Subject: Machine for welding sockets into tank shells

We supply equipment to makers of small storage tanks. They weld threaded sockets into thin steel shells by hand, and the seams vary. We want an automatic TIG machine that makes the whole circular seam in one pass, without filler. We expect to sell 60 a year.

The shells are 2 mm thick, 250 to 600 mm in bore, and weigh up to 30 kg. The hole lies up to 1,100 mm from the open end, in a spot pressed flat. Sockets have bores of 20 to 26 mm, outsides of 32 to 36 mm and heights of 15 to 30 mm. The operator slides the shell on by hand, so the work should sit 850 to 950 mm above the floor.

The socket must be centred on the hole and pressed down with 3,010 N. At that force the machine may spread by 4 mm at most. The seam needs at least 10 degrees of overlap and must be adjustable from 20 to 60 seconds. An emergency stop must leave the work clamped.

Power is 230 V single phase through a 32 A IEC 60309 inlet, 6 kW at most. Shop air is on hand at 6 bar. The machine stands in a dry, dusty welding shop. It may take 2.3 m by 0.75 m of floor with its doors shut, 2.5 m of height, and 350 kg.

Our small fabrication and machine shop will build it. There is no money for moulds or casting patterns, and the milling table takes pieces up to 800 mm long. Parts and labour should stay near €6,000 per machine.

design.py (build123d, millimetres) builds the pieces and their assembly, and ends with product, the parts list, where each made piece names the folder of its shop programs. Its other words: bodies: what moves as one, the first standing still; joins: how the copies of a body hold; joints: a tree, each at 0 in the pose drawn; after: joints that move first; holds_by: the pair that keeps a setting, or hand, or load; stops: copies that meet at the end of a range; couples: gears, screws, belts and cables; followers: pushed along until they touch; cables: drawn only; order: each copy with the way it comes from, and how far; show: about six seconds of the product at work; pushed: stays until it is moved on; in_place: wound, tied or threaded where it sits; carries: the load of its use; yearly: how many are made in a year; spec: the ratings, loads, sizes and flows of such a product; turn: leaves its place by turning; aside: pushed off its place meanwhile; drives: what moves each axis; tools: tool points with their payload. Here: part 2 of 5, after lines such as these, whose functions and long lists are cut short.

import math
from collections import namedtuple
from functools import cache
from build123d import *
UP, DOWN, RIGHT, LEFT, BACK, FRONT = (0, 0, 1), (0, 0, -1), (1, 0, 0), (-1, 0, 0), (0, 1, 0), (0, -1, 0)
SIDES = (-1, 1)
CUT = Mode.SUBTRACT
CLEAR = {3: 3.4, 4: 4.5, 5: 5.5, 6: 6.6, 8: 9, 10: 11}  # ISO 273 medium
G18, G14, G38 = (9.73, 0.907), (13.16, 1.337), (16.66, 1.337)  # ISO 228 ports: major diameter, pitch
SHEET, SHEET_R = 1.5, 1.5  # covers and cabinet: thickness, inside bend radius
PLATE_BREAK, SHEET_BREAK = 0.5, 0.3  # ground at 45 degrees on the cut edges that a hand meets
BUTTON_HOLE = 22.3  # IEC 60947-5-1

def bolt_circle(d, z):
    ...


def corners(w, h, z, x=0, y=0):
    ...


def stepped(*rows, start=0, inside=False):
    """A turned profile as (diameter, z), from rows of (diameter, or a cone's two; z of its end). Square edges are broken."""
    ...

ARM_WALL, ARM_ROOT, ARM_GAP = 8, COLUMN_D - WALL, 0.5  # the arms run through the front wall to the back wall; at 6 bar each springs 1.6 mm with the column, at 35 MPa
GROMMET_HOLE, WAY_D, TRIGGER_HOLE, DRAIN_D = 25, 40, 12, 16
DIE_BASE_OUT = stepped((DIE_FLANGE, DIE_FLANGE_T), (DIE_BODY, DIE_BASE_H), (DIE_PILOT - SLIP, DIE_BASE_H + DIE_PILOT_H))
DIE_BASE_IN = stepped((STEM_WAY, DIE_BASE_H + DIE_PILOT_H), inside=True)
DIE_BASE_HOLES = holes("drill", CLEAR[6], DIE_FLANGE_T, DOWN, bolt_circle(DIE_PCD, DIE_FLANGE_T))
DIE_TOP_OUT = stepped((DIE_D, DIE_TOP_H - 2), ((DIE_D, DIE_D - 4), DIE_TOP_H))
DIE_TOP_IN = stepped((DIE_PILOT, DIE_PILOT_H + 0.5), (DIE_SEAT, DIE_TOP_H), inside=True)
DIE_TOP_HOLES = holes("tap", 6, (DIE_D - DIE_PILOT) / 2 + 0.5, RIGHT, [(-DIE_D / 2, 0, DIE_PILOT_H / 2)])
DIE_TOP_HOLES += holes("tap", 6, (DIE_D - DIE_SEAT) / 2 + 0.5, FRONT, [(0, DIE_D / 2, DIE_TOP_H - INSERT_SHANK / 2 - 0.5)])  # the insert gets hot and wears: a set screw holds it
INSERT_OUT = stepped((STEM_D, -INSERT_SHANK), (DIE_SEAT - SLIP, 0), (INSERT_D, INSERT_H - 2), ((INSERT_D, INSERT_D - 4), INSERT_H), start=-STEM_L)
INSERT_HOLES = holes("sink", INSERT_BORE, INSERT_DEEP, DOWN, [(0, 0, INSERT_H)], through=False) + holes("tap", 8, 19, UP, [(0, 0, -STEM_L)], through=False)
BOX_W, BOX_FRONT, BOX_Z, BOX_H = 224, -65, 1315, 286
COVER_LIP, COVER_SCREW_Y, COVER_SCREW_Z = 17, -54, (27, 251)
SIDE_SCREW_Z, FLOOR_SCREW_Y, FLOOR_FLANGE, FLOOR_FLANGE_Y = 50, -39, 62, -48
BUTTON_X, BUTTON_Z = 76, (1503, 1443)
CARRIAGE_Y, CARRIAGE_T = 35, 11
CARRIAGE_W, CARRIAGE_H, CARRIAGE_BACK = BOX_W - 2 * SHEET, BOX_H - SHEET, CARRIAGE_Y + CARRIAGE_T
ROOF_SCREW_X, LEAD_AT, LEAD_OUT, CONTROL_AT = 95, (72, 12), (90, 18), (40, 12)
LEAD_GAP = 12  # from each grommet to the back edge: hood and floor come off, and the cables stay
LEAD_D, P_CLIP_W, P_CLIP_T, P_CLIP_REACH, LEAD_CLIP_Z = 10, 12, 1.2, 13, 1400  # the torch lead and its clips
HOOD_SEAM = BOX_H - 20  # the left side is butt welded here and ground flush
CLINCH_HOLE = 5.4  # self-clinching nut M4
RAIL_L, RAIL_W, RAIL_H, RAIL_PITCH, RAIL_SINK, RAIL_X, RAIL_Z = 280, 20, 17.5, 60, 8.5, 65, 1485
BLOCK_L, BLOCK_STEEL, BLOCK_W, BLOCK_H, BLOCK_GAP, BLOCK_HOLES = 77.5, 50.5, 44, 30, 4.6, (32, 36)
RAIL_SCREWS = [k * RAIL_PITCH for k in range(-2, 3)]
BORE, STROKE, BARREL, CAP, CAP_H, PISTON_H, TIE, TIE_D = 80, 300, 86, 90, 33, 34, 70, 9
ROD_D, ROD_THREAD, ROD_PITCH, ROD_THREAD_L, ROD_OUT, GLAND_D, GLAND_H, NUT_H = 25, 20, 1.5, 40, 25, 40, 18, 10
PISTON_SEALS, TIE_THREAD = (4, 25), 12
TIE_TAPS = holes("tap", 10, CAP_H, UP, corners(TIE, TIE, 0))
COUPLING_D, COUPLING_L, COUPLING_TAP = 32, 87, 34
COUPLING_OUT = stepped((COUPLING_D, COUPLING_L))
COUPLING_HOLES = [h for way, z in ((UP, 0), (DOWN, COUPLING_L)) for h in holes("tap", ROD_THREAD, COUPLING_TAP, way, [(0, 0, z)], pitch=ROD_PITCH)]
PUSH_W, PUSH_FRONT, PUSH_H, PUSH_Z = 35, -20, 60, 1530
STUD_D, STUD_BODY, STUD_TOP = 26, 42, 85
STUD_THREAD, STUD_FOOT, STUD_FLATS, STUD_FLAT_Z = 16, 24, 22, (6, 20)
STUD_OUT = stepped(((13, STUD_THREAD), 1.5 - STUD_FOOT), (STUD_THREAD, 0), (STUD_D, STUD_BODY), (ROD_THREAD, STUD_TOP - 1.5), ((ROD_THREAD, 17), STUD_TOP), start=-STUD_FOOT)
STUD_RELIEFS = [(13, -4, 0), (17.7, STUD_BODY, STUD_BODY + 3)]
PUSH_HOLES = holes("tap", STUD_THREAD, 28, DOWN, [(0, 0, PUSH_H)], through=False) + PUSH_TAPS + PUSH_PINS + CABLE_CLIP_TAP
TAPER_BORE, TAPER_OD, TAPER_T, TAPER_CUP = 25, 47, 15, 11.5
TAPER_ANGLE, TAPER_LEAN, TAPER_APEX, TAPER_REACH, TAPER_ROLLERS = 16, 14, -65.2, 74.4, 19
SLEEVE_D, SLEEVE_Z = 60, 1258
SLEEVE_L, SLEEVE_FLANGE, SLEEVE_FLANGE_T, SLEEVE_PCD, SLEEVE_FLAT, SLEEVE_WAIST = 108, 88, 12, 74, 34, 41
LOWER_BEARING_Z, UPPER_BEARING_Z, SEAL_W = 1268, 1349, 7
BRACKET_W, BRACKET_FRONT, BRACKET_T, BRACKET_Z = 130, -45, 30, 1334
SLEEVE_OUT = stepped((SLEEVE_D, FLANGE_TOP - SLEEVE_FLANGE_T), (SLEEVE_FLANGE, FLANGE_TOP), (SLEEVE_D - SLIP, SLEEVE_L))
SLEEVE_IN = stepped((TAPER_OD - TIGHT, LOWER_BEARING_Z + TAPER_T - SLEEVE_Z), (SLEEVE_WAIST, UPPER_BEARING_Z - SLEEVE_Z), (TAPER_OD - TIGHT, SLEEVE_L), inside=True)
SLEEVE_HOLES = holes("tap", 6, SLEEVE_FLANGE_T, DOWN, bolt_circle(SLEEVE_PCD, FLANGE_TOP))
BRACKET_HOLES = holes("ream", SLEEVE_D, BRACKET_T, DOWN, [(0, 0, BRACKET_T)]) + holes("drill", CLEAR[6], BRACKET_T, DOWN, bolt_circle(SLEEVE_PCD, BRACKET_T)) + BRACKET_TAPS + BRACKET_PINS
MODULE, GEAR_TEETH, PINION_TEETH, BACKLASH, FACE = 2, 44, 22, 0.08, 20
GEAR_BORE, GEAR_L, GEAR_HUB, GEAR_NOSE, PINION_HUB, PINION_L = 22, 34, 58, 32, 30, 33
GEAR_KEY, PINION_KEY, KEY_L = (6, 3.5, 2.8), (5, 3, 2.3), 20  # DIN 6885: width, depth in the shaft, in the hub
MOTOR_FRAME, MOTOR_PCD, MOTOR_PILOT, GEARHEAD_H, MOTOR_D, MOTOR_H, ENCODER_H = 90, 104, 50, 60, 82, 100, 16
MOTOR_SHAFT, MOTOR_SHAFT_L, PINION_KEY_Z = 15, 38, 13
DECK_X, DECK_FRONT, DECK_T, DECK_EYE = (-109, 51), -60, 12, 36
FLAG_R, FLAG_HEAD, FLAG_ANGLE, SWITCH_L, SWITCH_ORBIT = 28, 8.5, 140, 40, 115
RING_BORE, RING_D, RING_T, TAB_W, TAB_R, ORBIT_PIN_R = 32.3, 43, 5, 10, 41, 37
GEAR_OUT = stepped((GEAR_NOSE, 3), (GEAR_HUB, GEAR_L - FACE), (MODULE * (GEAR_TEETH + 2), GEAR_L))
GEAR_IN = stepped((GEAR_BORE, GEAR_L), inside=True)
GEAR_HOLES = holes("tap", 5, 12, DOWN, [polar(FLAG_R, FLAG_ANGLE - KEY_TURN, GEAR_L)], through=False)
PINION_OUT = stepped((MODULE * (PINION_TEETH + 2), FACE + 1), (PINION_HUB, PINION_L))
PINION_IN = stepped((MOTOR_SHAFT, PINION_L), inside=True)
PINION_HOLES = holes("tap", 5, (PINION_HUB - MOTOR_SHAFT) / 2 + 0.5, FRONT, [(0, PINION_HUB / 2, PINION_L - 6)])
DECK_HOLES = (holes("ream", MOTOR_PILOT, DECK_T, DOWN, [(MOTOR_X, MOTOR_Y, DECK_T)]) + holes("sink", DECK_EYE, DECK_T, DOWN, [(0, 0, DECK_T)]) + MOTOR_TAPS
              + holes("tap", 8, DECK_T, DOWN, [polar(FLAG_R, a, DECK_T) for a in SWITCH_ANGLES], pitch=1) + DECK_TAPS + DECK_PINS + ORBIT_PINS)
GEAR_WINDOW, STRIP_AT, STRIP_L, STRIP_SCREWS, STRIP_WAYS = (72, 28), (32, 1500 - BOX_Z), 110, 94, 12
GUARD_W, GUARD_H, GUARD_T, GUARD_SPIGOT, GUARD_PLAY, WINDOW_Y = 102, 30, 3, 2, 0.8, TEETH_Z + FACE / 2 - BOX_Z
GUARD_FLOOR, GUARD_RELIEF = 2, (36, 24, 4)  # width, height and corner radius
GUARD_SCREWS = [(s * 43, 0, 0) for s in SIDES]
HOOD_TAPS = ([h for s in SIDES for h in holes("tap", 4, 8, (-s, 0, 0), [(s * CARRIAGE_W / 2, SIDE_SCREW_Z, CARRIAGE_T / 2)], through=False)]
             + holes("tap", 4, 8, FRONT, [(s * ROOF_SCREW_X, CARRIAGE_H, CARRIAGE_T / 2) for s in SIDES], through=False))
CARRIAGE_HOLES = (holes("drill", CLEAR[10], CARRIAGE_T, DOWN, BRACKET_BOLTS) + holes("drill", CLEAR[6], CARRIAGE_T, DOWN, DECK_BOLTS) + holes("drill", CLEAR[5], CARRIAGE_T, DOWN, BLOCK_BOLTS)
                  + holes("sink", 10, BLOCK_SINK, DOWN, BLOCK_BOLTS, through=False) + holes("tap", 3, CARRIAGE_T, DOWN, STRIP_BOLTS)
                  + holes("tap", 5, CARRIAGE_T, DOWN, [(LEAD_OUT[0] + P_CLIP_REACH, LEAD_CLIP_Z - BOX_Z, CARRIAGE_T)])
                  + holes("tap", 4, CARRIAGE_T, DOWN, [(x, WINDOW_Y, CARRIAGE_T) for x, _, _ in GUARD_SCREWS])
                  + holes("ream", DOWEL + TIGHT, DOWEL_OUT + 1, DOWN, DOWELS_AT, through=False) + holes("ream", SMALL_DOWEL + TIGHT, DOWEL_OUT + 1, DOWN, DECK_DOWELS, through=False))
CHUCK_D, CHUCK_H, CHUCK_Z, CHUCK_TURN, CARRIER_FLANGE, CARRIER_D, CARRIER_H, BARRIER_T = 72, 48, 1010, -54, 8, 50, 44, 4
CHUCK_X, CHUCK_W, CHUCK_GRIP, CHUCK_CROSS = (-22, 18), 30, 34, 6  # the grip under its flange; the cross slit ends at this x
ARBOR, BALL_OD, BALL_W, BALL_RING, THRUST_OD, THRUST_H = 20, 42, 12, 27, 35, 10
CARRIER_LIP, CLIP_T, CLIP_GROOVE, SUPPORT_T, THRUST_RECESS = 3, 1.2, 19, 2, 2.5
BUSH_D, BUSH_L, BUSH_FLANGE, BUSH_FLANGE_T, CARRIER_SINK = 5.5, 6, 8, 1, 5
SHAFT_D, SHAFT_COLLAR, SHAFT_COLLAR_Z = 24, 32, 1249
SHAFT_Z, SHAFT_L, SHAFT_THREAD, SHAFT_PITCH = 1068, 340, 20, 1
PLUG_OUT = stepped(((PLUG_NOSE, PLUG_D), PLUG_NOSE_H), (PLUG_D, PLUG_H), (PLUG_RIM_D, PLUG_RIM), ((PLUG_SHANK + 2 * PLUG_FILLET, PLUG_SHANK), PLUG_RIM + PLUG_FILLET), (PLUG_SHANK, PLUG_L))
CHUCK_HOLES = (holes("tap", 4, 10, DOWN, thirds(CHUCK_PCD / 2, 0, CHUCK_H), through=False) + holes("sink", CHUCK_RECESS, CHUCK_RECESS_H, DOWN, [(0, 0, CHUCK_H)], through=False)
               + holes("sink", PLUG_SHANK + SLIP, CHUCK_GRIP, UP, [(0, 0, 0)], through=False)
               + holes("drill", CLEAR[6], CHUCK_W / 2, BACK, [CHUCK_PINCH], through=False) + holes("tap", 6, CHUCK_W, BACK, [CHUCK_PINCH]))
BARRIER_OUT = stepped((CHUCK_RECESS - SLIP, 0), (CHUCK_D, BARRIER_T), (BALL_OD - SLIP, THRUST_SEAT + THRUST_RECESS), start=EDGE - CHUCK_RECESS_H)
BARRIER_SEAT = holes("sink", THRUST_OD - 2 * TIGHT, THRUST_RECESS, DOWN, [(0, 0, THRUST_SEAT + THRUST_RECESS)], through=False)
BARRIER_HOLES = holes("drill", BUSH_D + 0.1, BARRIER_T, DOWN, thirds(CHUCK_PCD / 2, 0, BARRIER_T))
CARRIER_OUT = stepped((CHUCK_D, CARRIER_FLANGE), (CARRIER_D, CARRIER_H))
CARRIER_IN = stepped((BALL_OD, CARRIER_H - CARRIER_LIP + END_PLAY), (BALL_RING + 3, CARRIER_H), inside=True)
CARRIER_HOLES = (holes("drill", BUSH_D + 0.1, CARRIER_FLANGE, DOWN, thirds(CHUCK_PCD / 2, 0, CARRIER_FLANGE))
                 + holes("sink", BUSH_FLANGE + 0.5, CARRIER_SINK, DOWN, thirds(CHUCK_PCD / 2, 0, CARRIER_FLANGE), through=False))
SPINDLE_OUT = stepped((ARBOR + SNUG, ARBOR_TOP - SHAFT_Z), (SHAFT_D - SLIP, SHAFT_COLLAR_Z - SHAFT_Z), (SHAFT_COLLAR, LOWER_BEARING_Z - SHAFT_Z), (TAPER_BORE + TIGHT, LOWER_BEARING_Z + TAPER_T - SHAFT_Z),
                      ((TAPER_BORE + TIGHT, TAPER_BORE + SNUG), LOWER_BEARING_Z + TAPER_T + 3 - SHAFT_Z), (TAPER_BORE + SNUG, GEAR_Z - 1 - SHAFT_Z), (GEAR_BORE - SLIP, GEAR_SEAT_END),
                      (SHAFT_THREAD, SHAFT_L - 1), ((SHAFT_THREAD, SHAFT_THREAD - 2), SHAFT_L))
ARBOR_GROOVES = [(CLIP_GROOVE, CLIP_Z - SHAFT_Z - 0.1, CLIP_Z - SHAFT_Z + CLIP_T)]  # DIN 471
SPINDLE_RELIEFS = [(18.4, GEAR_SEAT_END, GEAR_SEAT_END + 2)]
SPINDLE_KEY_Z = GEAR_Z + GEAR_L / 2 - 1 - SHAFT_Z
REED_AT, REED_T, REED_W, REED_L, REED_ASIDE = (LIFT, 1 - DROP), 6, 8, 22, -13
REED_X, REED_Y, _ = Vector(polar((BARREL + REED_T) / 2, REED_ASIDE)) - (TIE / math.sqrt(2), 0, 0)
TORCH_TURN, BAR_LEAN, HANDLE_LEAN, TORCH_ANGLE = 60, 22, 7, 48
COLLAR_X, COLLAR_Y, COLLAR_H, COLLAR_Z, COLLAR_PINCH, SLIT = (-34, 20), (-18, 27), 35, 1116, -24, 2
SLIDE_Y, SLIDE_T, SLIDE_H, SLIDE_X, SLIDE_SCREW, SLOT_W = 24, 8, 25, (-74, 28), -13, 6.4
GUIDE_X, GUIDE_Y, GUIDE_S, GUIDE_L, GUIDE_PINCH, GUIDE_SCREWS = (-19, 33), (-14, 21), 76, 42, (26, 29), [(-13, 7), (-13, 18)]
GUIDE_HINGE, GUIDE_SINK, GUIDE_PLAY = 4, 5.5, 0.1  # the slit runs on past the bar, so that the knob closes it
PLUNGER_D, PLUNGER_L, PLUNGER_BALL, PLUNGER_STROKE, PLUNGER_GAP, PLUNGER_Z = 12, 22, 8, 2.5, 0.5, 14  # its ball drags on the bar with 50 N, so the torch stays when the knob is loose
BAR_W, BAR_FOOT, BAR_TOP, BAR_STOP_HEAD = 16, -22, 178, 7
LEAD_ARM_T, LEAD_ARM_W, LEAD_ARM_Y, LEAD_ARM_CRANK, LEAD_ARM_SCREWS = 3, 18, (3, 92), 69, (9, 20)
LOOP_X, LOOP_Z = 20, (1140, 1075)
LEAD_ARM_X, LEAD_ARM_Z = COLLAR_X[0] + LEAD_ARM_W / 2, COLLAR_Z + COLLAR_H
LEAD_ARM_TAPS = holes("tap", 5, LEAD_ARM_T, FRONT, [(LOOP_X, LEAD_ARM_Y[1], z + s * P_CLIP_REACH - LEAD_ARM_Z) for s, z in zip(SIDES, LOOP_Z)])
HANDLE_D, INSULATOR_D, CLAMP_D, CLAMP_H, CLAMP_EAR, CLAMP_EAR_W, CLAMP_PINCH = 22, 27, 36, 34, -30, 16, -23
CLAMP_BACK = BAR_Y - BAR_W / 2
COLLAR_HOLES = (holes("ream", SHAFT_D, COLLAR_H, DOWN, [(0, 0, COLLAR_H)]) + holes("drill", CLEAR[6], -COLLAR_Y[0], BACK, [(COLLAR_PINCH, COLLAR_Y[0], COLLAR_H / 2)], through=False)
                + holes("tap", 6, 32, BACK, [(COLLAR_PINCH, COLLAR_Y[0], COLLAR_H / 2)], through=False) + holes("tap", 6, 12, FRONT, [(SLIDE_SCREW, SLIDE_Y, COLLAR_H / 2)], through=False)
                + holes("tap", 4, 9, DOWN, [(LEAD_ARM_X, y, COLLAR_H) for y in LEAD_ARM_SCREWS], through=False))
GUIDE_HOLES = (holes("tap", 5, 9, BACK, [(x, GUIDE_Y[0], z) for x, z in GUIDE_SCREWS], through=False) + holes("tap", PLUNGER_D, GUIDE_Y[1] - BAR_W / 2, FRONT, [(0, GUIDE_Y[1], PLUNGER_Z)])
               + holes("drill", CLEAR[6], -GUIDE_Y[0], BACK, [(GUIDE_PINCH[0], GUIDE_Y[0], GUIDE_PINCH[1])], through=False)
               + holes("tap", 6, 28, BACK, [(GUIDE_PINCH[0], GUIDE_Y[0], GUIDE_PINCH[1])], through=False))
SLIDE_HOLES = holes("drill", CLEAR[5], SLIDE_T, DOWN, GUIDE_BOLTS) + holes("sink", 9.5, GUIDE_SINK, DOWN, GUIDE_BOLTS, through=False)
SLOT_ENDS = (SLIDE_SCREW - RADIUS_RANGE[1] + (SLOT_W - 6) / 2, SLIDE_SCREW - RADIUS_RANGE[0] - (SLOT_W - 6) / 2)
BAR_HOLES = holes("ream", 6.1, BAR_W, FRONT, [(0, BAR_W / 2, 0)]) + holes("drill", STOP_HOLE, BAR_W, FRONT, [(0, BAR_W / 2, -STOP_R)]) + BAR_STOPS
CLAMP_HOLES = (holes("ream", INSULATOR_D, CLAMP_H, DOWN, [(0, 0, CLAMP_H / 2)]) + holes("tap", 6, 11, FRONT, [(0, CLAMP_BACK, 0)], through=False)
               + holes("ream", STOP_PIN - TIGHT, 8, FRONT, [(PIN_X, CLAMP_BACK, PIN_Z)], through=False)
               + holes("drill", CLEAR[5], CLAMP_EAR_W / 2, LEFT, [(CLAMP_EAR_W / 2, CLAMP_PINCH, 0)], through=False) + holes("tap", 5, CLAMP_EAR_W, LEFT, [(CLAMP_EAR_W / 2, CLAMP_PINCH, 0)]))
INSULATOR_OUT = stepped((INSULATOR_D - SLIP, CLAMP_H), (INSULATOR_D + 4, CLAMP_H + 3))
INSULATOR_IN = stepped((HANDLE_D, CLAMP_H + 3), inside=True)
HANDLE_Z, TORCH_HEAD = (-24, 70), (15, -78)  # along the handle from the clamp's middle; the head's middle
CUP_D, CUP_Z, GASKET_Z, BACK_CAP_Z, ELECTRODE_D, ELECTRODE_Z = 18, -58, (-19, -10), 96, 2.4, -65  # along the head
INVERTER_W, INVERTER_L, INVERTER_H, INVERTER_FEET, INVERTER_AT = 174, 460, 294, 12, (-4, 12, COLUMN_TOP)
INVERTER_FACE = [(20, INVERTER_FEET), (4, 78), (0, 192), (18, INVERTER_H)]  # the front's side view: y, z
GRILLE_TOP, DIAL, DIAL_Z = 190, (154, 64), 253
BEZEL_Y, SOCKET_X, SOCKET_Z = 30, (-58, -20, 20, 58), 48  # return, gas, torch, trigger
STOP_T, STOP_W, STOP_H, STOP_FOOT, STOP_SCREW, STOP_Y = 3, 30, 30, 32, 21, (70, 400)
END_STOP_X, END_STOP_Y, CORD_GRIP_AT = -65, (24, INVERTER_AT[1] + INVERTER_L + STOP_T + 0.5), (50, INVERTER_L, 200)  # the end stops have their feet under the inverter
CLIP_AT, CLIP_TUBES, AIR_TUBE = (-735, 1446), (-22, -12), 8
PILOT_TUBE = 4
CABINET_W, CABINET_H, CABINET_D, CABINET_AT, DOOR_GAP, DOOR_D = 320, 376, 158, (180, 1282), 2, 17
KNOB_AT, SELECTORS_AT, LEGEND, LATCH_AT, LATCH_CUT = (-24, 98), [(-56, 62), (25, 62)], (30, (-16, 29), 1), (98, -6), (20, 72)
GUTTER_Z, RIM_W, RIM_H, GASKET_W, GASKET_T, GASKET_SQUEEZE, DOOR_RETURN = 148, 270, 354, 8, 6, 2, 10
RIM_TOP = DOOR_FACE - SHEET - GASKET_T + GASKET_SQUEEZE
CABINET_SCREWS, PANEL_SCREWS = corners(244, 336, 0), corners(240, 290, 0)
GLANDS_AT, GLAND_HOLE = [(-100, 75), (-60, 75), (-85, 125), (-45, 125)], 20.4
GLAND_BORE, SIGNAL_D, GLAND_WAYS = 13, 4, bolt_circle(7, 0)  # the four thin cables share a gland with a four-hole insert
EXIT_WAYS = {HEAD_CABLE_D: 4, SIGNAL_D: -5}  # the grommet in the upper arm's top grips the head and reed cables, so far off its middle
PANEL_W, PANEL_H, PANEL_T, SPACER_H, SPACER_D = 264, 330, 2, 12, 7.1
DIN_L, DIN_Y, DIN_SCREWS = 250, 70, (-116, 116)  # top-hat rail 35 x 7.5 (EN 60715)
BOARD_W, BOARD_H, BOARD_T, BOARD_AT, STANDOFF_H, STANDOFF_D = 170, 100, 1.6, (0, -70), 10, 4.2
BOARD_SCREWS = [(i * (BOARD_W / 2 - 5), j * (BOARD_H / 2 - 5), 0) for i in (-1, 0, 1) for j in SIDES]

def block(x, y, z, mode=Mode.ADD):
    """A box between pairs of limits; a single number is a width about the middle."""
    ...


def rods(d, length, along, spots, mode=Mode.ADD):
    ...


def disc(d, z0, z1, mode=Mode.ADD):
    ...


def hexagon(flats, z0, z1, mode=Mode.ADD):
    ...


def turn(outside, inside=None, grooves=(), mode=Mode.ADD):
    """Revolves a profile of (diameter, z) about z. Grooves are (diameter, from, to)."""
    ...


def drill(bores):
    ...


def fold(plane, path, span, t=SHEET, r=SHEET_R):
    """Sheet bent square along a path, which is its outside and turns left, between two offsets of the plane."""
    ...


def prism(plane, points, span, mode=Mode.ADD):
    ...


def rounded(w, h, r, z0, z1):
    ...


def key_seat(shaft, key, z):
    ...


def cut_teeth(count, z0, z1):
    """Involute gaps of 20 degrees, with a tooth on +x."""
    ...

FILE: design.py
def make_inverter_stop():
    with BuildPart() as stop:
        fold(Plane.XZ, [(0, STOP_H), (0, 0), (STOP_FOOT, 0)], (-STOP_W / 2, STOP_W / 2), STOP_T, STOP_T)
        rods(CLEAR[6], STOP_T, UP, [(STOP_SCREW, 0, 0)], CUT)
    return stop.part


# ---- Die
def make_die_base():
    with BuildPart() as base:
        turn(DIE_BASE_OUT, DIE_BASE_IN)
        drill(DIE_BASE_HOLES)
    return base.part


def make_die_top():
    with BuildPart() as top:
        turn(DIE_TOP_OUT, DIE_TOP_IN)
        drill(DIE_TOP_HOLES)
    return top.part


def make_die_insert():
    with BuildPart() as insert:
        turn(INSERT_OUT)
        drill(INSERT_HOLES)
    return insert.part


# ---- Head
def carriage_blank():
    with BuildPart() as blank:
        with BuildSketch() as outline:
            Rectangle(CARRIAGE_W, CARRIAGE_H, align=(Align.CENTER, Align.MIN))
            fillet(outline.vertices(), 3)
            with Locations((0, WINDOW_Y)):
                RectangleRounded(*GEAR_WINDOW, 4, mode=CUT)
        extrude(amount=CARRIAGE_T)
    return blank.part


def make_carriage_plate():
    with BuildPart() as plate:
        add(carriage_blank())
        chamfer([edge for face in plate.faces().filter_by(Plane.XY) for edge in face.outer_wire().edges()], PLATE_BREAK)
        drill(CARRIAGE_HOLES + HOOD_TAPS)
    return plate.part


def gear_guard_blank():
    with BuildPart() as blank:
        rounded(GUARD_W, GUARD_H, 3, 0, GUARD_T + GUARD_SPIGOT)
        rods(CLEAR[4], GUARD_T + GUARD_SPIGOT, UP, GUARD_SCREWS, CUT)
    return blank.part


def make_gear_guard():
    """Its flange lies on the back of the carriage plate."""
    with BuildPart() as guard:
        add(gear_guard_blank())
        split(bisect_by=Plane.XY.offset(GUARD_T), keep=Keep.BOTTOM)
        rounded(*(size - GUARD_PLAY for size in GEAR_WINDOW), 4, GUARD_T, GUARD_T + GUARD_SPIGOT)
        with BuildSketch(Plane.XY.offset(GUARD_FLOOR)):
            RectangleRounded(*GUARD_RELIEF)
        extrude(amount=GUARD_T, mode=CUT)
    return guard.part


def make_spindle_bracket():
    with BuildPart() as bracket:
        block(BRACKET_W, (BRACKET_FRONT, CARRIAGE_Y), (0, BRACKET_T))
        drill(BRACKET_HOLES)
    return bracket.part


def make_motor_deck():
    with BuildPart() as deck:
        block(DECK_X, (DECK_FRONT, CARRIAGE_Y), (0, DECK_T))
        drill(DECK_HOLES)
    return deck.part


def make_push_block():
    with BuildPart() as push:
        block(PUSH_W, (PUSH_FRONT, CARRIAGE_Y), (0, PUSH_H))
        drill(PUSH_HOLES)
    return push.part


def make_push_stud():
    with BuildPart() as stud:
        turn(STUD_OUT, grooves=STUD_RELIEFS)
        for s in SIDES:
            block(STUD_D, (s * STUD_FLATS / 2, s * STUD_D), STUD_FLAT_Z, CUT)
    return stud.part


def make_coupling():
    with BuildPart() as coupling:
        turn(COUPLING_OUT)
        disc(ROD_THREAD - ROD_PITCH, 0, COUPLING_L, CUT)
        drill(COUPLING_HOLES)
    return coupling.part


def make_sleeve():
    with BuildPart() as sleeve:
        turn(SLEEVE_OUT, SLEEVE_IN)
        block(SLEEVE_FLANGE, (SLEEVE_FLAT, SLEEVE_FLANGE), (0, SLEEVE_L), CUT)  # clears the carriage plate
        drill(SLEEVE_HOLES)
    return sleeve.part


def make_spindle():
    with BuildPart() as spindle:
        turn(SPINDLE_OUT, grooves=SPINDLE_RELIEFS + ARBOR_GROOVES)
        key_seat(GEAR_BORE, GEAR_KEY, SPINDLE_KEY_Z)
    return spindle.part


def make_stop_ring():
    """Lies loose on the gear, round the lock nut."""
    with BuildPart() as ring:
        disc(RING_D, 0, RING_T)
        block((0, TAB_R), TAB_W, (0, RING_T))
        fillet(ring.edges().filter_by(Axis.Z).filter_by_position(Axis.X, 1, TAB_R), 1.5)
        disc(RING_BORE, 0, RING_T, CUT)
    return ring.part


def make_gear():
    """Its hub caps the sleeve."""
    with BuildPart() as gear:
        turn(GEAR_OUT, GEAR_IN)
        cut_teeth(GEAR_TEETH, GEAR_L - FACE, GEAR_L)
        block((0, GEAR_BORE / 2 + GEAR_KEY[2]), GEAR_KEY[0], (0, GEAR_L), CUT)
        drill(GEAR_HOLES)
    return gear.part


def make_pinion():
    with BuildPart() as pinion:
        turn(PINION_OUT, PINION_IN)
        cut_teeth(PINION_TEETH, 0, FACE + 1)
        block((0, MOTOR_SHAFT / 2 + PINION_KEY[2]), PINION_KEY[0], (0, PINION_L), CUT)
        drill(PINION_HOLES)
    return pinion.part


def hood_side_holes():
    rods(CLEAR[4], BOX_W, RIGHT, [(-BOX_W / 2, y, SIDE_SCREW_Z) for y in (FLOOR_SCREW_Y, CARRIAGE_Y + CARRIAGE_T / 2)], CUT)
    rods(CLINCH_HOLE, BOX_W, RIGHT, [(-BOX_W / 2, COVER_SCREW_Y, z) for z in COVER_SCREW_Z], CUT)


def make_hood_side():
    with BuildPart() as side:
        block((-BOX_W / 2, SHEET - BOX_W / 2), (BOX_FRONT + SHEET + SHEET_R, CARRIAGE_BACK), (0, HOOD_SEAM))
        chamfer(side.faces().sort_by(Axis.X)[0].edges().sort_by(Axis.Z)[:-1], SHEET_BREAK)
        hood_side_holes()
    return side.part


def make_head_hood():
    w, back = BOX_W / 2, CARRIAGE_Y + CARRIAGE_T / 2
    with BuildPart() as hood:
        fold(Plane.XZ, [(w, 0), (w, BOX_H), (-w, BOX_H), (-w, HOOD_SEAM)], (-CARRIAGE_BACK, -BOX_FRONT - SHEET - SHEET_R))
        chamfer(hood.faces().sort_by(Axis.X)[-1].edges().sort_by(Axis.Z)[:-1], SHEET_BREAK)  # runs on over the roof
        with BuildSketch(Plane.XY.offset(BOX_H)):
            SlotCenterPoint((0, CARRIAGE_BACK), (0, 0), STUD_D + 4)
            with Locations(LEAD_AT, CONTROL_AT):
                Circle(GROMMET_HOLE / 2)
                Rectangle(LEAD_GAP, CARRIAGE_BACK, align=(Align.CENTER, Align.MIN))
            with Locations(*[(s * ROOF_SCREW_X, back) for s in SIDES]):
                Circle(CLEAR[4] / 2)
        extrude(amount=-SHEET, mode=CUT)
        hood_side_holes()
    return hood.part


def make_head_floor():
    w = CARRIAGE_W / 2
    with BuildPart() as floor:
        fold(Plane.XZ, [(-w, FLOOR_FLANGE), (-w, 0), (w, 0), (w, FLOOR_FLANGE)], (-CARRIAGE_Y + 0.5, -FLOOR_FLANGE_Y))
        block(CARRIAGE_W - 10, (BOX_FRONT + SHEET + 0.5, FLOOR_FLANGE_Y), (0, SHEET))
        cut_edges = floor.edges().filter_by(Axis.X).group_by(Axis.Z)[0].sort_by(Axis.Y)
        chamfer([cut_edges[0], cut_edges[-1]], SHEET_BREAK)
        with BuildSketch():
            SlotCenterPoint((0, CARRIAGE_Y), (0, 0), SLEEVE_D + 2)
            with Locations(LEAD_OUT):
                Circle(GROMMET_HOLE / 2)
                Rectangle(LEAD_GAP, CARRIAGE_BACK, align=(Align.CENTER, Align.MIN))
        extrude(amount=SHEET, mode=CUT)
        rods(CLINCH_HOLE, CARRIAGE_W, RIGHT, [(-w, FLOOR_SCREW_Y, SIDE_SCREW_Z)], CUT)
    return floor.part


def make_head_cover():
    w, lip = BOX_W / 2 + SHEET, BOX_FRONT + COVER_LIP
    with BuildPart() as cover:
        fold(Plane.XY, [(-w, lip), (-w, BOX_FRONT), (w, BOX_FRONT), (w, lip)], (0, BOX_H))
        lips = cover.faces().sort_by(Axis.X)
        chamfer([edge for k in (0, -1) for edge in lips[k].edges().sort_by(Axis.Y)[1:]], SHEET_BREAK)  # runs on over the front
        rods(BUTTON_HOLE, SHEET, BACK, [(BUTTON_X, BOX_FRONT, z - BOX_Z) for z in BUTTON_Z], CUT)
        rods(CLEAR[4], 2 * w, RIGHT, [(-w, COVER_SCREW_Y, z) for z in COVER_SCREW_Z], CUT)
    return cover.part


# ---- Chuck carrier, plug and torch holder
def make_hub_carrier():
    with BuildPart() as carrier:
        turn(CARRIER_OUT, CARRIER_IN)
        drill(CARRIER_HOLES)
    return carrier.part


def make_insulating_plate():
    with BuildPart() as plate:
        turn(BARRIER_OUT)
        drill(BARRIER_SEAT + BARRIER_HOLES)
    return plate.part


def make_chuck():
    """z = 0 at its face. The grip is slit lengthwise, and part-way across under the flange."""
    with BuildPart() as chuck:
        turn(stepped((CHUCK_D, CHUCK_H), start=CHUCK_GRIP))
        block(CHUCK_X, CHUCK_W, (0, CHUCK_GRIP))
        drill(CHUCK_HOLES)
        block((CHUCK_X[0], CHUCK_CROSS), CHUCK_W, (CHUCK_GRIP - SLIT, CHUCK_GRIP), CUT)
        block((CHUCK_X[0], 0), SLIT, (0, CHUCK_GRIP), CUT)
    return chuck.part


def make_centring_plug():
    """One for each socket size; its pilot reaches through socket and shell into the die."""
    with BuildPart() as plug:
        turn(PLUG_OUT)
    return plug.part


def make_torch_collar():
    groove = SLIDE_H + 0.1
    with BuildPart() as collar:
        block(COLLAR_X, COLLAR_Y, (0, COLLAR_H))
        block(COLLAR_X, (SLIDE_Y, COLLAR_Y[1]), ((COLLAR_H - groove) / 2, (COLLAR_H + groove) / 2), CUT)
        drill(COLLAR_HOLES)
        block((COLLAR_X[0], 0), SLIT, (0, COLLAR_H), CUT)
    return collar.part


def make_radial_slide():
    with BuildPart() as slide:
        block(SLIDE_X, SLIDE_H, (0, SLIDE_T))
        with BuildSketch():
            SlotCenterPoint((sum(SLOT_ENDS) / 2, 0), (SLOT_ENDS[0], 0), SLOT_W)
        extrude(amount=SLIDE_T, mode=CUT)
        drill(SLIDE_HOLES)
    return slide.part


def make_height_guide():
    with BuildPart() as guide:
        block(GUIDE_X, GUIDE_Y, (0, GUIDE_L))
        block(BAR_W + GUIDE_PLAY, BAR_W + GUIDE_PLAY, (0, GUIDE_L), CUT)
        drill(GUIDE_HOLES)
        block((GUIDE_X[0] + GUIDE_HINGE, GUIDE_X[1]), SLIT, (0, GUIDE_L), CUT)
    return guide.part


def make_height_bar():
    with BuildPart() as bar:
        block(BAR_W, BAR_W, (BAR_FOOT, BAR_TOP))
        drill(BAR_HOLES)
    return bar.part


def make_lead_arm():
    """Lies on the collar, is cranked behind the height guide, and bent down for the clips."""
    t, w, (front, back) = LEAD_ARM_T, LEAD_ARM_W / 2, LEAD_ARM_Y
    with BuildPart() as arm:
        fold(Plane.YZ, [(back, LOOP_Z[1] - w - LEAD_ARM_Z), (back, t), (LEAD_ARM_CRANK, t)], (LOOP_X - w, LOOP_X + w), t, t)
        block((LEAD_ARM_X - w, LOOP_X), (LEAD_ARM_CRANK, back - 3 * t), (0, t))
        block((LEAD_ARM_X - w, LEAD_ARM_X + w), (front, LEAD_ARM_CRANK), (0, t))
        rods(CLEAR[4], t, UP, [(LEAD_ARM_X, y, 0) for y in LEAD_ARM_SCREWS], CUT)
        drill(LEAD_ARM_TAPS)
    return arm.part


def clamp_outline():
    with BuildSketch() as outline:
        Circle(CLAMP_D / 2)
        with Locations((0, CLAMP_EAR)):
            Rectangle(CLAMP_EAR_W, CLAMP_BACK - CLAMP_EAR, align=(Align.CENTER, Align.MIN))
        fillet([v for v in outline.vertices() if 1 < abs(v.Y) < CLAMP_D / 2], 7)
    return outline.sketch


def make_torch_clamp():
    with BuildPart() as clamp:
        extrude(clamp_outline(), CLAMP_H / 2, both=True)
        drill(CLAMP_HOLES)
        block(SLIT, (CLAMP_EAR, 0), CLAMP_H, CUT)
    return clamp.part


def make_insulator():
    with BuildPart() as sleeve:
        turn(INSULATOR_OUT, INSULATOR_IN)
        block(SLIT, (-INSULATOR_D, 0), (0, 2 * CLAMP_H), CUT)
    return sleeve.part


# ---- Cabinet
def make_cabinet_body():
    w, h = CABINET_W / 2, CABINET_H / 2 - SHEET
    with BuildPart() as body:
        fold(Plane.XZ, [(-w, CABINET_D), (-w, 0), (w, 0), (w, CABINET_D)], (-h, h))
        cut_edges = body.edges().filter_by(Axis.Y).group_by(Axis.Z)[-1].sort_by(Axis.X)
        chamfer([cut_edges[0], cut_edges[-1]], SHEET_BREAK)
        rods(CLEAR[5], SHEET, UP, CABINET_SCREWS, CUT)
        rods(SPACER_D, SHEET, UP, PANEL_SCREWS, CUT)
    return body.part


def make_cabinet_frame():
    """The gutter's floor; its inner edge is the latch's keeper."""
    with BuildPart() as frame:
        with BuildSketch():
            Rectangle(CABINET_W - 2 * SHEET, CABINET_H - 2 * SHEET)
            RectangleRounded(RIM_W - 2 * SHEET, RIM_H - 2 * SHEET, SHEET_R, mode=CUT)
        extrude(amount=SHEET)
    return frame.part


def make_cabinet_rim():
    """The lower half; the upper one is the same."""
    w, h = RIM_W / 2, RIM_H / 2
    with BuildPart() as rim:
        fold(Plane.XY, [(-w, 0), (-w, -h), (w, -h), (w, 0)], (0, RIM_TOP - GUTTER_Z))
    return rim.part


def cabinet_end(glands, outside):
    with BuildPart() as plate:
        with BuildSketch():
            RectangleRounded(CABINET_W, CABINET_D, SHEET + SHEET_R, align=(Align.CENTER, Align.MIN))
            for at in glands:
                with Locations(at):
                    Circle(GLAND_HOLE / 2, mode=CUT)
        extrude(amount=SHEET)
        chamfer(plate.faces().sort_by(Axis((0, 0, 0), outside))[-1].outer_wire().edges(), SHEET_BREAK)
    return plate.part


def make_cabinet_roof():
    return cabinet_end([], DOWN)


def make_cabinet_floor():
    return cabinet_end(GLANDS_AT, UP)


def make_cabinet_door():
    w, h, relief = CABINET_W / 2, CABINET_H / 2, SHEET + SHEET_R + 1
    with BuildPart() as door:
        fold(Plane.XZ, [(w, -DOOR_D), (w, 0), (-w, 0), (-w, -DOOR_D)], (relief - h, h - relief))
        fold(Plane.YZ, [(h, -DOOR_D), (h, 0), (-h, 0), (-h, -DOOR_D), (DOOR_RETURN - h, -DOOR_D)], (relief - w, w - relief))
        lower, *plain = (door.faces().sort_by(axis)[k] for axis in (Axis.Y, Axis.X) for k in (0, -1))
        chamfer([*lower.edges().filter_by(Axis.Z), *(edge for lip in plain for edge in lip.edges().sort_by(Axis.Z)[:-1])], SHEET_BREAK)
        with BuildSketch():
            with Locations(KNOB_AT, *SELECTORS_AT):
                Circle(BUTTON_HOLE / 2)
            with Locations(LATCH_AT):
                Rectangle(*LATCH_CUT)
        extrude(amount=-SHEET, mode=CUT)
    return door.part

def make_mounting_plate():
    with BuildPart() as plate:
        rounded(PANEL_W, PANEL_H, 4, 0, PANEL_T)
        rods(CLEAR[5], PANEL_T, UP, PANEL_SCREWS, CUT)
        rods(STANDOFF_D, PANEL_T, UP, [Vector(BOARD_AT) + at for at in BOARD_SCREWS], CUT)
        rods(CLINCH_HOLE, PANEL_T, UP, [(x, DIN_Y, 0) for x in DIN_SCREWS], CUT)
    return plate.part


def make_sequencer_board():
    with BuildPart() as board:
        block(BOARD_W, BOARD_H, (0, BOARD_T))
        rods(3.2, BOARD_T, UP, BOARD_SCREWS, CUT)
    return board.part


# ---- Standard parts
CAP_HEAD = {4: (7, 3), 5: (8.5, 4), 6: (10, 5), 8: (13, 6), 10: (16, 8)}  # ISO 4762: head, key
DOME_HEAD = {3: (5.7, 2), 4: (7.6, 2.5), 6: (10.5, 4), 10: (17.5, 6)}  # ISO 7380


def shank(d, length):
    tip = min(0.12 * d, 0.6)
    return [(d - 2 * tip, -length), (d, tip - length), (d, 0)]


@cache
def make_cap_screw(d, length):
    head, key = CAP_HEAD[d]
    with BuildPart() as screw:
        turn(shank(d, length) + [(head, 0), (head, 0.9 * d), (head - 0.18 * d, d)])
        hexagon(key, 0.45 * d, d, CUT)
    return screw.part


@cache
def make_button_screw(d, length):
    head, key = DOME_HEAD[d]
    with BuildPart() as screw:
        turn(shank(d, length) + [(head, 0), (head, 0.08 * d), (0.9 * head, 0.22 * d), (0.45 * head, 0.55 * d)])
        hexagon(key, 0.22 * d, d, CUT)
    return screw.part


def make_set_screw(d, length):
    with BuildPart() as screw:
        turn(shank(d, length))
        hexagon(d / 2, -0.39 * length, 0, CUT)
    return screw.part


def make_ring(bore, outside, height):
    with BuildPart() as ring:
        disc(outside, 0, height)
        disc(bore, 0, height, CUT)
    return ring.part


def make_rod_nut():
    with BuildPart() as nut:
        hexagon(30, 0, NUT_H)
        turn([(30, 0), (35, 2), (35, NUT_H - 2), (30, NUT_H)], [(ROD_THREAD, 0), (ROD_THREAD, NUT_H)], mode=Mode.INTERSECT)
    return nut.part


def make_nut(d, flats, height):
    with BuildPart() as nut:
        hexagon(flats, 0, height)
        disc(d, 0, height, CUT)
    return nut.part


def make_lock_nut():
    with BuildPart() as nut:
        turn([(32, 0), (32, 4.5), (26, 6)], [(SHAFT_THREAD, 0), (SHAFT_THREAD, 6)])
        with PolarLocations(16, 4):
            Box(4, 4, 12, mode=CUT)
    return nut.part


def make_clinch_nut():
    with BuildPart() as nut:
        turn([(CLINCH_HOLE, -0.9), (CLINCH_HOLE, 0), (7.9, 0), (7.9, 2)], [(4, -0.9), (4, 2)])
    return nut.part


def make_key(key):
    with BuildPart() as bar:
        with BuildSketch(Plane.YZ):
            SlotOverall(KEY_L, key[0], rotation=90)
        extrude(amount=key[0])
    return bar.part


def make_dowel(d, length):
    with BuildPart() as pin:
        turn([(0.8 * d, 0), (d, 0.1 * d), (d, length - 0.1 * d), (0.8 * d, length)])
    return pin.part


def make_circlip():
    with BuildPart() as clip:
        with BuildSketch():
            with Locations((0, 0.5)):
                Circle(11.6)
            with Locations((0, -10)):
                Rectangle(11.6, 5)
            Circle(CLIP_GROOVE / 2, mode=CUT)
            Rectangle(3.6, CLIP_GROOVE, align=(Align.CENTER, Align.MAX), mode=CUT)
            with Locations((-3.8, -10.8), (3.8, -10.8)):
                Circle(1, mode=CUT)
        extrude(amount=CLIP_T)
    return clip.part


def make_height_knob():
    with BuildPart() as knob:
        turn(shank(6, 25) + [(14, 0), (14, 10), (34, 10), (36, 11), (36, 18), (34, 19)])
        with Locations((0, 0, 15)), PolarLocations(18.6, 24):
            Cylinder(1.3, 10, mode=CUT)
    return knob.part


def make_plunger_body():
    """z = 0 at its nose."""
    r = PLUNGER_BALL / 2
    with BuildPart() as body:
        turn(shank(PLUNGER_D, PLUNGER_L))
        disc(PLUNGER_BALL + 0.1, -0.6 * PLUNGER_L, 0, CUT)
        block(PLUNGER_D, r / 2, (-PLUNGER_L, 2.5 - PLUNGER_L), CUT)
    return body.part


def make_plunger_ball():
    with BuildPart() as ball:
        with Locations((0, 0, PLUNGER_STROKE - PLUNGER_BALL / 2)):
            Sphere(PLUNGER_BALL / 2)
    return ball.part


def make_lead_clip(d):
    """The lead runs along y, and the screw stands at +x."""
    mouth = [(0, -P_CLIP_W / 2, d / 2 + P_CLIP_T)]
    with BuildPart() as clip:
        rods(d + 2 * P_CLIP_T, P_CLIP_W, BACK, mouth)
        block((0, P_CLIP_REACH + P_CLIP_W / 2), P_CLIP_W, (0, 2 * P_CLIP_T))
        fillet(clip.edges().filter_by(Axis.Z).group_by(Axis.X)[-1], 4)
        rods(d, P_CLIP_W, BACK, mouth, CUT)
        rods(CLEAR[5], 2 * P_CLIP_T, UP, [(P_CLIP_REACH, 0, 0)], CUT)
    return clip.part


def make_cable_tie():
    """Drawn tight round the two air tubes."""
    with BuildPart() as tie:
        with BuildSketch():
            SlotCenterToCenter(AIR_TUBE, AIR_TUBE + 2.4)
            with Locations((0, AIR_TUBE / 2 + 3)):
                Rectangle(5, 5)
            SlotCenterToCenter(AIR_TUBE, AIR_TUBE, mode=CUT)
        extrude(amount=1.8, both=True)
    return tie.part


def make_insulating_bush():
    with BuildPart() as bush:
        turn([(BUSH_D, -BUSH_L), (BUSH_D, 0), (BUSH_FLANGE, 0), (BUSH_FLANGE, BUSH_FLANGE_T)], [(4.1, -BUSH_L), (4.1, BUSH_FLANGE_T)])
    return bush.part


def make_wing_screw():
    with BuildPart() as screw:
        turn(shank(5, 16) + [(10, 0), (8, 7)])
        prism(Plane.XZ, [(4, 1), (11, 7), (12, 12), (7, 13), (2, 6), (-2, 6), (-7, 13), (-12, 12), (-11, 7), (-4, 1)], (-1, 1))
    return screw.part


def make_grommet(hole, panel):
    with BuildPart() as grommet:
        turn([(hole - 1, -panel - 2), (hole + 2, -panel), (hole, -panel), (hole, 0), (hole + 5, 0), (hole + 3, 2)], [(hole - 5, -panel - 2), (hole - 5, 2)])
    return grommet.part


def make_arm_grommet():
    with BuildPart() as grommet:
        add(make_grommet(GROMMET_HOLE, ARM_WALL))
        disc(GROMMET_HOLE, -ARM_WALL / 2, 0)
        for d, x in EXIT_WAYS.items():
            rods(d, ARM_WALL, DOWN, [(x, 0, 0)], CUT)
    return grommet.part


def make_gland():
    with BuildPart() as gland:
        turn([(20, -9), (20, 7), (24, 7), (24, 18), (17, 24)])
        hexagon(24, 0, 4)
        disc(GLAND_BORE, -9, 24, CUT)
    return gland.part


def make_gland_insert():
    with BuildPart() as insert:
        disc(GLAND_BORE, 12, 22)
        rods(SIGNAL_D, 22, UP, GLAND_WAYS, CUT)
    return insert.part


def make_weld_stud():
    with BuildPart() as stud:
        turn([(7.5, 0), (7.5, 0.75), (7, 1), (5.34, 1), (5.34, 2), (6, 2), (6, 11.4), (4.8, 12)])
    return stud.part


def make_cable_lug(d):
    with BuildPart() as lug:
        disc(2 * d, 0, 2)
        block((0, 2.2 * d), 1.2 * d, (0, 2))
        rods(1.4 * d, 2 * d, RIGHT, [(1.8 * d, 0, 0.75 * d)])
        rods(1.1 * d, 1.5 * d, RIGHT, [(2.3 * d, 0, 0.75 * d)], CUT)
        disc(d + 0.4, 0, 2, CUT)
    return lug.part


# ---- Bearings, seal and guides
def make_taper_cup():
    race = lambda z: 2 * (0.04 + (z - TAPER_APEX) * math.tan(math.radians(TAPER_ANGLE)))
    with BuildPart() as cup:
        turn([(TAPER_OD - 1.2, 0), (TAPER_OD, 0.6), (TAPER_OD, TAPER_CUP)], [(race(0), 0), (race(TAPER_CUP), TAPER_CUP)])
    return cup.part


def make_taper_cone():
    spread, length = math.tan(math.radians(TAPER_ANGLE - TAPER_LEAN)), 10
    race = lambda z: 2 * (0.1 + (z - TAPER_APEX) * math.tan(math.radians(2 * TAPER_LEAN - TAPER_ANGLE)))
    with BuildPart() as cone:
        turn([(race(2) + 1, 0), (race(2) + 1, 1), (race(1), 1), (race(13), 13), (race(13) + 3, 13), (race(13) + 3, TAPER_T)], [(TAPER_BORE, 0), (TAPER_BORE, TAPER_T - 0.6), (TAPER_BORE + 1.2, TAPER_T)])
        with Locations(*[Rot(0, 0, 360 * (k + 0.5) / TAPER_ROLLERS) * Pos(0, 0, TAPER_APEX) * Rot(0, TAPER_LEAN, 0) * Pos(0, 0, TAPER_REACH) for k in range(TAPER_ROLLERS)]):
            Cone((TAPER_REACH - length / 2) * spread, (TAPER_REACH + length / 2) * spread, length)
    return cone.part


def make_shaft_seal():
    d = SHAFT_COLLAR
    with BuildPart() as seal:
        turn([(TAPER_OD - 1, 0), (TAPER_OD, 0.7), (TAPER_OD, SEAL_W - 0.7), (TAPER_OD - 1, SEAL_W), (TAPER_OD - 4, SEAL_W), (TAPER_OD - 4, 2), (d + 5, 2), (d + 5, 6.5)], [(d + 3, 0), (d + 3, 2), (d, 5), (d + 3, 6.5)])
    return seal.part


def make_ball_ring(bore, outside):
    with BuildPart() as ring:
        turn(stepped((outside, BALL_W)), stepped((bore, BALL_W), inside=True))
    return ring.part


def make_thrust_washer():
    """The shaft washer of the 51104."""
    return make_ring(ARBOR, THRUST_OD - 0.2, 2.7)


def make_thrust_race():
    """Its caged balls and housing washer."""
    mean = (ARBOR + THRUST_OD) / 2
    with BuildPart() as race:
        turn([(THRUST_OD, THRUST_H - 2.9), (THRUST_OD, THRUST_H)], [(ARBOR + 1, THRUST_H - 2.9), (ARBOR + 1, THRUST_H)])
        turn([(mean + 6, 4.4), (mean + 6, 5.6)], [(mean - 6, 4.4), (mean - 6, 5.6)])
        with Locations((0, 0, THRUST_H / 2)), PolarLocations(mean / 2, 13, 10):
            Sphere(2.3)
    return race.part


def rail_section(play):
    w, waist, h = RAIL_W / 2 + play, 7.3 + play, RAIL_H + play
    half = [(w, 0), (w, 8), (waist, 10), (waist, 12), (w, 14), (w, h - 1), (w - 1, h)]
    return half + [(-x, z) for x, z in half[::-1]]


def make_rail():
    with BuildPart() as rail:
        prism(Plane.XZ, rail_section(0), (-RAIL_L / 2, RAIL_L / 2))
        with Locations(*[(0, y, RAIL_H) for y in RAIL_SCREWS]):
            CounterBoreHole(3, 4.75, RAIL_SINK)
    return rail.part


def make_rail_block():
    with BuildPart() as runner:
        block(BLOCK_W, BLOCK_STEEL, (BLOCK_GAP, BLOCK_H))
        block(BLOCK_W - 1, BLOCK_L, (BLOCK_GAP, BLOCK_H - 1))
        prism(Plane.XZ, rail_section(0.05), (-BLOCK_L, BLOCK_L), CUT)
        rods(5, 7, DOWN, corners(*BLOCK_HOLES, BLOCK_H), CUT)
    return runner.part


# ---- Air cylinder: z = 0 at its mounting face, the ports at the back
def cylinder_cap():
    rounded(CAP, CAP, 4, 0, CAP_H)
    drill(TIE_TAPS)
    rods(G38[0], 12, FRONT, [(0, CAP / 2, CAP_H / 2)], CUT)
    rods(8, 18, FRONT, [(0, CAP / 2, CAP_H / 2)], CUT)
    rods(8, 2, RIGHT, [(-CAP / 2, -8, CAP_H / 2)], CUT)  # cushion needle
    rods(4, 2, RIGHT, [(-CAP / 2, -8, CAP_H / 2)])


def make_front_cap():
    with BuildPart() as cap:
        cylinder_cap()
        disc(GLAND_D - 0.1, -GLAND_H, 0)
        disc(ROD_D + 0.06, -GLAND_H, CAP_H, CUT)
        rods(6, CAP_H / 2, DOWN, [(0, 29, CAP_H)], CUT)
    return cap.part


def make_rear_cap():
    with BuildPart() as cap:
        cylinder_cap()
        rods(6, CAP_H / 2, UP, [(0, 29, 0)], CUT)
    return cap.part


def make_cylinder_barrel():
    return make_ring(BORE, BARREL, STROKE + PISTON_H)


def make_tie_rod():
    with BuildPart() as tie:
        disc(TIE_D, 0, STROKE + PISTON_H)
        rods(10, TIE_THREAD, UP, [(0, 0, -TIE_THREAD), (0, 0, STROKE + PISTON_H)])
    return tie.part


def make_piston_rod():
    """z = 0 at the rod's shoulder."""
    piston = ROD_OUT + CAP_H + STROKE
    with BuildPart() as rod:
        turn(shank(ROD_THREAD, ROD_THREAD_L) + stepped((ROD_D, piston), (BORE - 0.1, piston + PISTON_H)), grooves=[(BORE - 8, piston + z, piston + z + 5) for z in PISTON_SEALS])
        for s in SIDES:
            block((s * 11, s * ROD_D), ROD_D, (0, 6), CUT)
    return rod.part


def make_piston_seal():
    return make_ring(BORE - 8, BORE - 0.02, 5)


def make_flow_control(pilot):
    """Screws in along -z; the tube leaves along -y, and the pilot tube to one side."""
    with BuildPart() as elbow:
        turn(shank(G38[0], 9) + [(19, 0), (19, 26), (8, 26), (8, 30), (12, 30), (12, 35)])
        hexagon(20, 0, 5)
        rods(14, 26, FRONT, [(0, 0, 16)])
        rods(9, 20, pilot, [(0, 0, 16)])
        rods(PILOT_TUBE + 0.2, 10, pilot, [Vector(pilot) * 10 + (0, 0, 16)], CUT)
        rods(AIR_TUBE + 0.2, 26, FRONT, [(0, 0, 16)], CUT)
        disc(7, -9, 17, CUT)
    return elbow.part


def make_reed_switch():
    """Clips on a tie rod, which is its z axis; the barrel is at -x."""
    with BuildPart() as reed:
        block((-6, 8), 14, (0, REED_L))
        block((REED_X, 3), (REED_Y, 0), (0, REED_L))
        disc(TIE_D, 0, REED_L, CUT)
        block((-6, 0), TIE_D, (0, REED_L), CUT)
        with Locations((REED_X, REED_Y, REED_L / 2)):
            Box(REED_T, REED_W, REED_L, rotation=(0, 0, REED_ASIDE))
    return reed.part


# ---- Gearmotor and its switches: z = 0 at its mounting face, the shaft down
def make_gearmotor():
    top = GEARHEAD_H + MOTOR_H
    with BuildPart() as motor:
        rounded(MOTOR_FRAME, MOTOR_FRAME, 6, 0, GEARHEAD_H)
        turn([(MOTOR_PILOT - 0.05, -3), (MOTOR_PILOT - 0.05, GEARHEAD_H), (MOTOR_D, GEARHEAD_H), (MOTOR_D, top - 4), (MOTOR_D - 8, top), (44, top), (42, top + ENCODER_H)])
        rods(CLEAR[6], GEARHEAD_H, UP, bolt_circle(MOTOR_PCD, 0), CUT)
        disc(MOTOR_SHAFT + 0.04, -3, 30, CUT)
    return motor.part


def make_motor_shaft():
    with BuildPart() as shaft:
        turn(stepped((MOTOR_SHAFT - 0.02, 30), start=-MOTOR_SHAFT_L))
        key_seat(MOTOR_SHAFT, PINION_KEY, PINION_KEY_Z - MOTOR_SHAFT_L)
    return shaft.part


def make_proximity_switch():
    with BuildPart() as switch:
        turn(stepped((8, SWITCH_L - 5), (6, SWITCH_L)))
    return switch.part


def make_terminal_strip():
    with BuildPart() as strip:
        block(17, STRIP_L, (0, 6))
        with Locations((0, 0, 7)), GridLocations(1, 7, 1, STRIP_WAYS):
            Box(17, 6, 14)
        with Locations((0, 0, 14)), GridLocations(8, 7, 2, STRIP_WAYS):
            Cylinder(2, 6, mode=CUT)
        rods(CLEAR[3], 6, UP, [(0, s * STRIP_SCREWS / 2, 0) for s in SIDES], CUT)
    return strip.part


# ---- TIG torch: the handle along z; the other parts along the head's axis
ON_TORCH_HEAD = Pos(TORCH_HEAD[0], 0, TORCH_HEAD[1]) * Rot(0, TORCH_ANGLE + HANDLE_LEAN, 0)


def make_torch_body():
    low, high = HANDLE_Z
    with BuildPart() as head:
        turn([(17, GASKET_Z[1]), (18, -6), (18, 12), (15, 20), (15, 26), (11, 30), (8, BACK_CAP_Z - 2), (5, BACK_CAP_Z)], grooves=[(13, 20, 21)])
    with BuildPart() as body:
        turn([(17, low - 14), (HANDLE_D - 1, low), (HANDLE_D, low + 2), (HANDLE_D, high - 2), (19, high)], grooves=[(HANDLE_D - 2, z, z + 3) for z in (44, 54)])
        with BuildLine(Plane.XZ):
            TangentArc((0, low - 12), TORCH_HEAD, tangent=(0, -1))
        with BuildSketch(Plane.XY.offset(low - 12)):
            Circle(7)
        sweep()
        add(ON_TORCH_HEAD * head.part)
    return body.part


def make_torch_gasket():
    with BuildPart() as gasket:
        turn(stepped((CUP_D + 1, GASKET_Z[1]), start=GASKET_Z[0]), [(10, z) for z in GASKET_Z])
    return gasket.part


def make_torch_cup():
    with BuildPart() as cup:
        turn([(13, CUP_Z), (14, CUP_Z + 5), (CUP_D, CUP_Z + 11), (CUP_D, GASKET_Z[0])], [(10, CUP_Z), (10, GASKET_Z[0])])
    return cup.part


def make_collet_body():
    with BuildPart() as collet:
        turn([(6, CUP_Z + 12), (7, CUP_Z + 26), (10, CUP_Z + 26), (10, GASKET_Z[1])], [(ELECTRODE_D, CUP_Z + 12), (ELECTRODE_D, GASKET_Z[1])])
    return collet.part


def make_electrode():
    with BuildPart() as electrode:
        turn([(0.2, ELECTRODE_Z), (ELECTRODE_D, ELECTRODE_Z + 2), (ELECTRODE_D, GASKET_Z[1])])
    return electrode.part


# ---- Panel controls: z = 0 on the panel's face
def button_barrel():
    turn([(22, -14), (22, 0), (29, 0), (29, 8), (27, 10)])


def make_stop_button():
    with BuildPart() as button:
        button_barrel()
        turn([(20, 10), (20, 18), (38, 20), (40, 22), (40, 28), (34, 33), (18, 35)])
        with Locations((0, 0, 26)), PolarLocations(21.5, 12):
            Cylinder(2.5, 14, mode=CUT)
    return button.part


def make_start_button():
    with BuildPart() as button:
        button_barrel()
        turn([(22, 10), (22, 12), (19, 13)])
    return button.part


def make_selector():
    with BuildPart() as selector:
        button_barrel()
        prism(Plane.XZ, [(-5, 10), (5, 10), (3, 26), (-3, 26)], (-13, 13))
    return selector.part


def make_speed_knob():
    with BuildPart() as knob:
        button_barrel()
        turn([(22, 10), (20, 26), (18, 27)])
        block(1, (2, 11), (26, 27), CUT)
    return knob.part


def make_legend_plate():
    w, span, t = LEGEND
    with BuildPart() as plate:
        block(w, span, (0, t))
        fillet(plate.edges().filter_by(Axis.Z), 2)
        disc(BUTTON_HOLE, 0, t, CUT)
    return plate.part


def make_contact_block():
    """z = 0 behind the panel."""
    with BuildPart() as contacts:
        disc(29, -6, 0)
        block(30, 36, (-45, -6))
        disc(22, -14, 0, CUT)
        rods(6, 3, UP, corners(16, 24, -45), CUT)
    return contacts.part


# ---- Inverter: x across, y from its front, z from its feet
def inverter_front(z):
    """The y of the front at a height."""
    (y0, z0), (y1, z1) = next(pair for pair in zip(INVERTER_FACE, INVERTER_FACE[1:]) if z <= pair[1][1])
    return y0 + (y1 - y0) * (z - z0) / (z1 - z0)


def on_inverter_front(z):
    return Plane((0, inverter_front(z), z), x_dir=RIGHT, z_dir=(0, -1, inverter_front(z + 1) - inverter_front(z))).location


def make_inverter_cover():
    w = INVERTER_W / 2
    with BuildPart() as cover:
        fold(Plane.XZ, [(w, INVERTER_FEET), (w, INVERTER_H), (-w, INVERTER_H), (-w, INVERTER_FEET)], (-INVERTER_L, -BEZEL_Y), 1, 5)
        with Locations(*[(0, 130, 56 + 11 * k) for k in range(13)]):  # vents
            Box(INVERTER_W, 90, 4, mode=CUT)
        for s in SIDES:  # case screws
            rods(8, 2, (s, 0, 0), [(s * w, y, z) for y, z in ((40, 168), (INVERTER_L - 12, 168), (80, 28), (235, 28), (412, 28))])
    return cover.part


def make_inverter_chassis():
    w = INVERTER_W - 2
    with BuildPart() as chassis:
        block(w, (INVERTER_L - 3, INVERTER_L), (INVERTER_FEET, INVERTER_H - 1))
        fillet(chassis.edges().filter_by(Axis.Y).group_by(Axis.Z)[-1], 5)
        block(w, (BEZEL_Y, INVERTER_L), (INVERTER_FEET, INVERTER_FEET + 3))
        rods(26, INVERTER_FEET, UP, corners(w - 40, INVERTER_L - 110, 0, y=INVERTER_L / 2 + 10))
        with Locations(*[(0, INVERTER_L, 40 + 12 * k) for k in range(8)]):  # fan grille
            Box(96, 8, 6, mode=CUT)
        rods(20, 14, BACK, [CORD_GRIP_AT])  # cord grip
        rods(8, 20, BACK, [(-50, INVERTER_L, 160)])  # argon nipple
        block((-60, -20), (INVERTER_L, INVERTER_L + 6), (225, 255))  # mains switch
    return chassis.part


def make_inverter_bezel():
    with BuildPart() as bezel:
        prism(Plane.YZ, INVERTER_FACE + [(BEZEL_Y, INVERTER_H), (BEZEL_Y, INVERTER_FEET)], (-INVERTER_W / 2, INVERTER_W / 2))
        fillet(bezel.edges().filter_by(Axis.Y).group_by(Axis.Z)[-1], 6)
        block(INVERTER_W - 8, (-1, BEZEL_Y), (INVERTER_FEET + 4, GRILLE_TOP), CUT)
        with Locations(on_inverter_front(DIAL_Z)):
            Box(*DIAL, 6, mode=CUT)
    return bezel.part


def make_inverter_grille():
    low, w = INVERTER_FEET + 4, INVERTER_W / 2 - 4
    with BuildPart() as grille:
        prism(Plane.YZ, [(inverter_front(low), low), INVERTER_FACE[1], (inverter_front(GRILLE_TOP), GRILLE_TOP), (BEZEL_Y, GRILLE_TOP), (BEZEL_Y, low)], (-w, w))
        with Locations(*[(s * 38, 0, 104 + 11 * k) for s in SIDES for k in range(7)]):
            Box(60, 2 * BEZEL_Y, 5, mode=CUT)
        rods(28, 20, BACK, [(x, 2, SOCKET_Z) for x in SOCKET_X])
        rods(10, 16, BACK, [(x, 2, SOCKET_Z) for x in SOCKET_X], CUT)
    return grille.part


def make_inverter_panel():
    with BuildPart() as panel:
        block(*DIAL, (-3, -1))
        rods(4, 2, UP, [(x, -24, -1) for x in (-48, -37, -26, -15)])  # pilot lamps
    return panel.part


def make_inverter_knob():
    with BuildPart() as knob:
        turn([(24, -1), (24, 2), (19, 3), (17, 15)])
    return knob.part


def make_inverter_display():
    with BuildPart() as display:
        rounded(38, 20, 1, -1, 1)
    return display.part


def make_inverter_switch():
    with BuildPart() as switch:
        prism(Plane.YZ, [(-10, -1), (10, -1), (10, 6), (0, 3), (-10, 3)], (-7, 7))
    return switch.part


def make_inverter_handle():
    with BuildPart() as handle:
        with BuildSketch(Plane.YZ):
            with BuildLine():
                Polyline((-110, 24), (-115, 0), (-92, 0), (-88, 18))
                ThreePointArc((-88, 18), (0, 32), (88, 18))
                Polyline((88, 18), (92, 0), (115, 0), (110, 24))
                ThreePointArc((110, 24), (0, 42), (-110, 24))
            make_face()
        extrude(amount=13, both=True)
    return handle.part
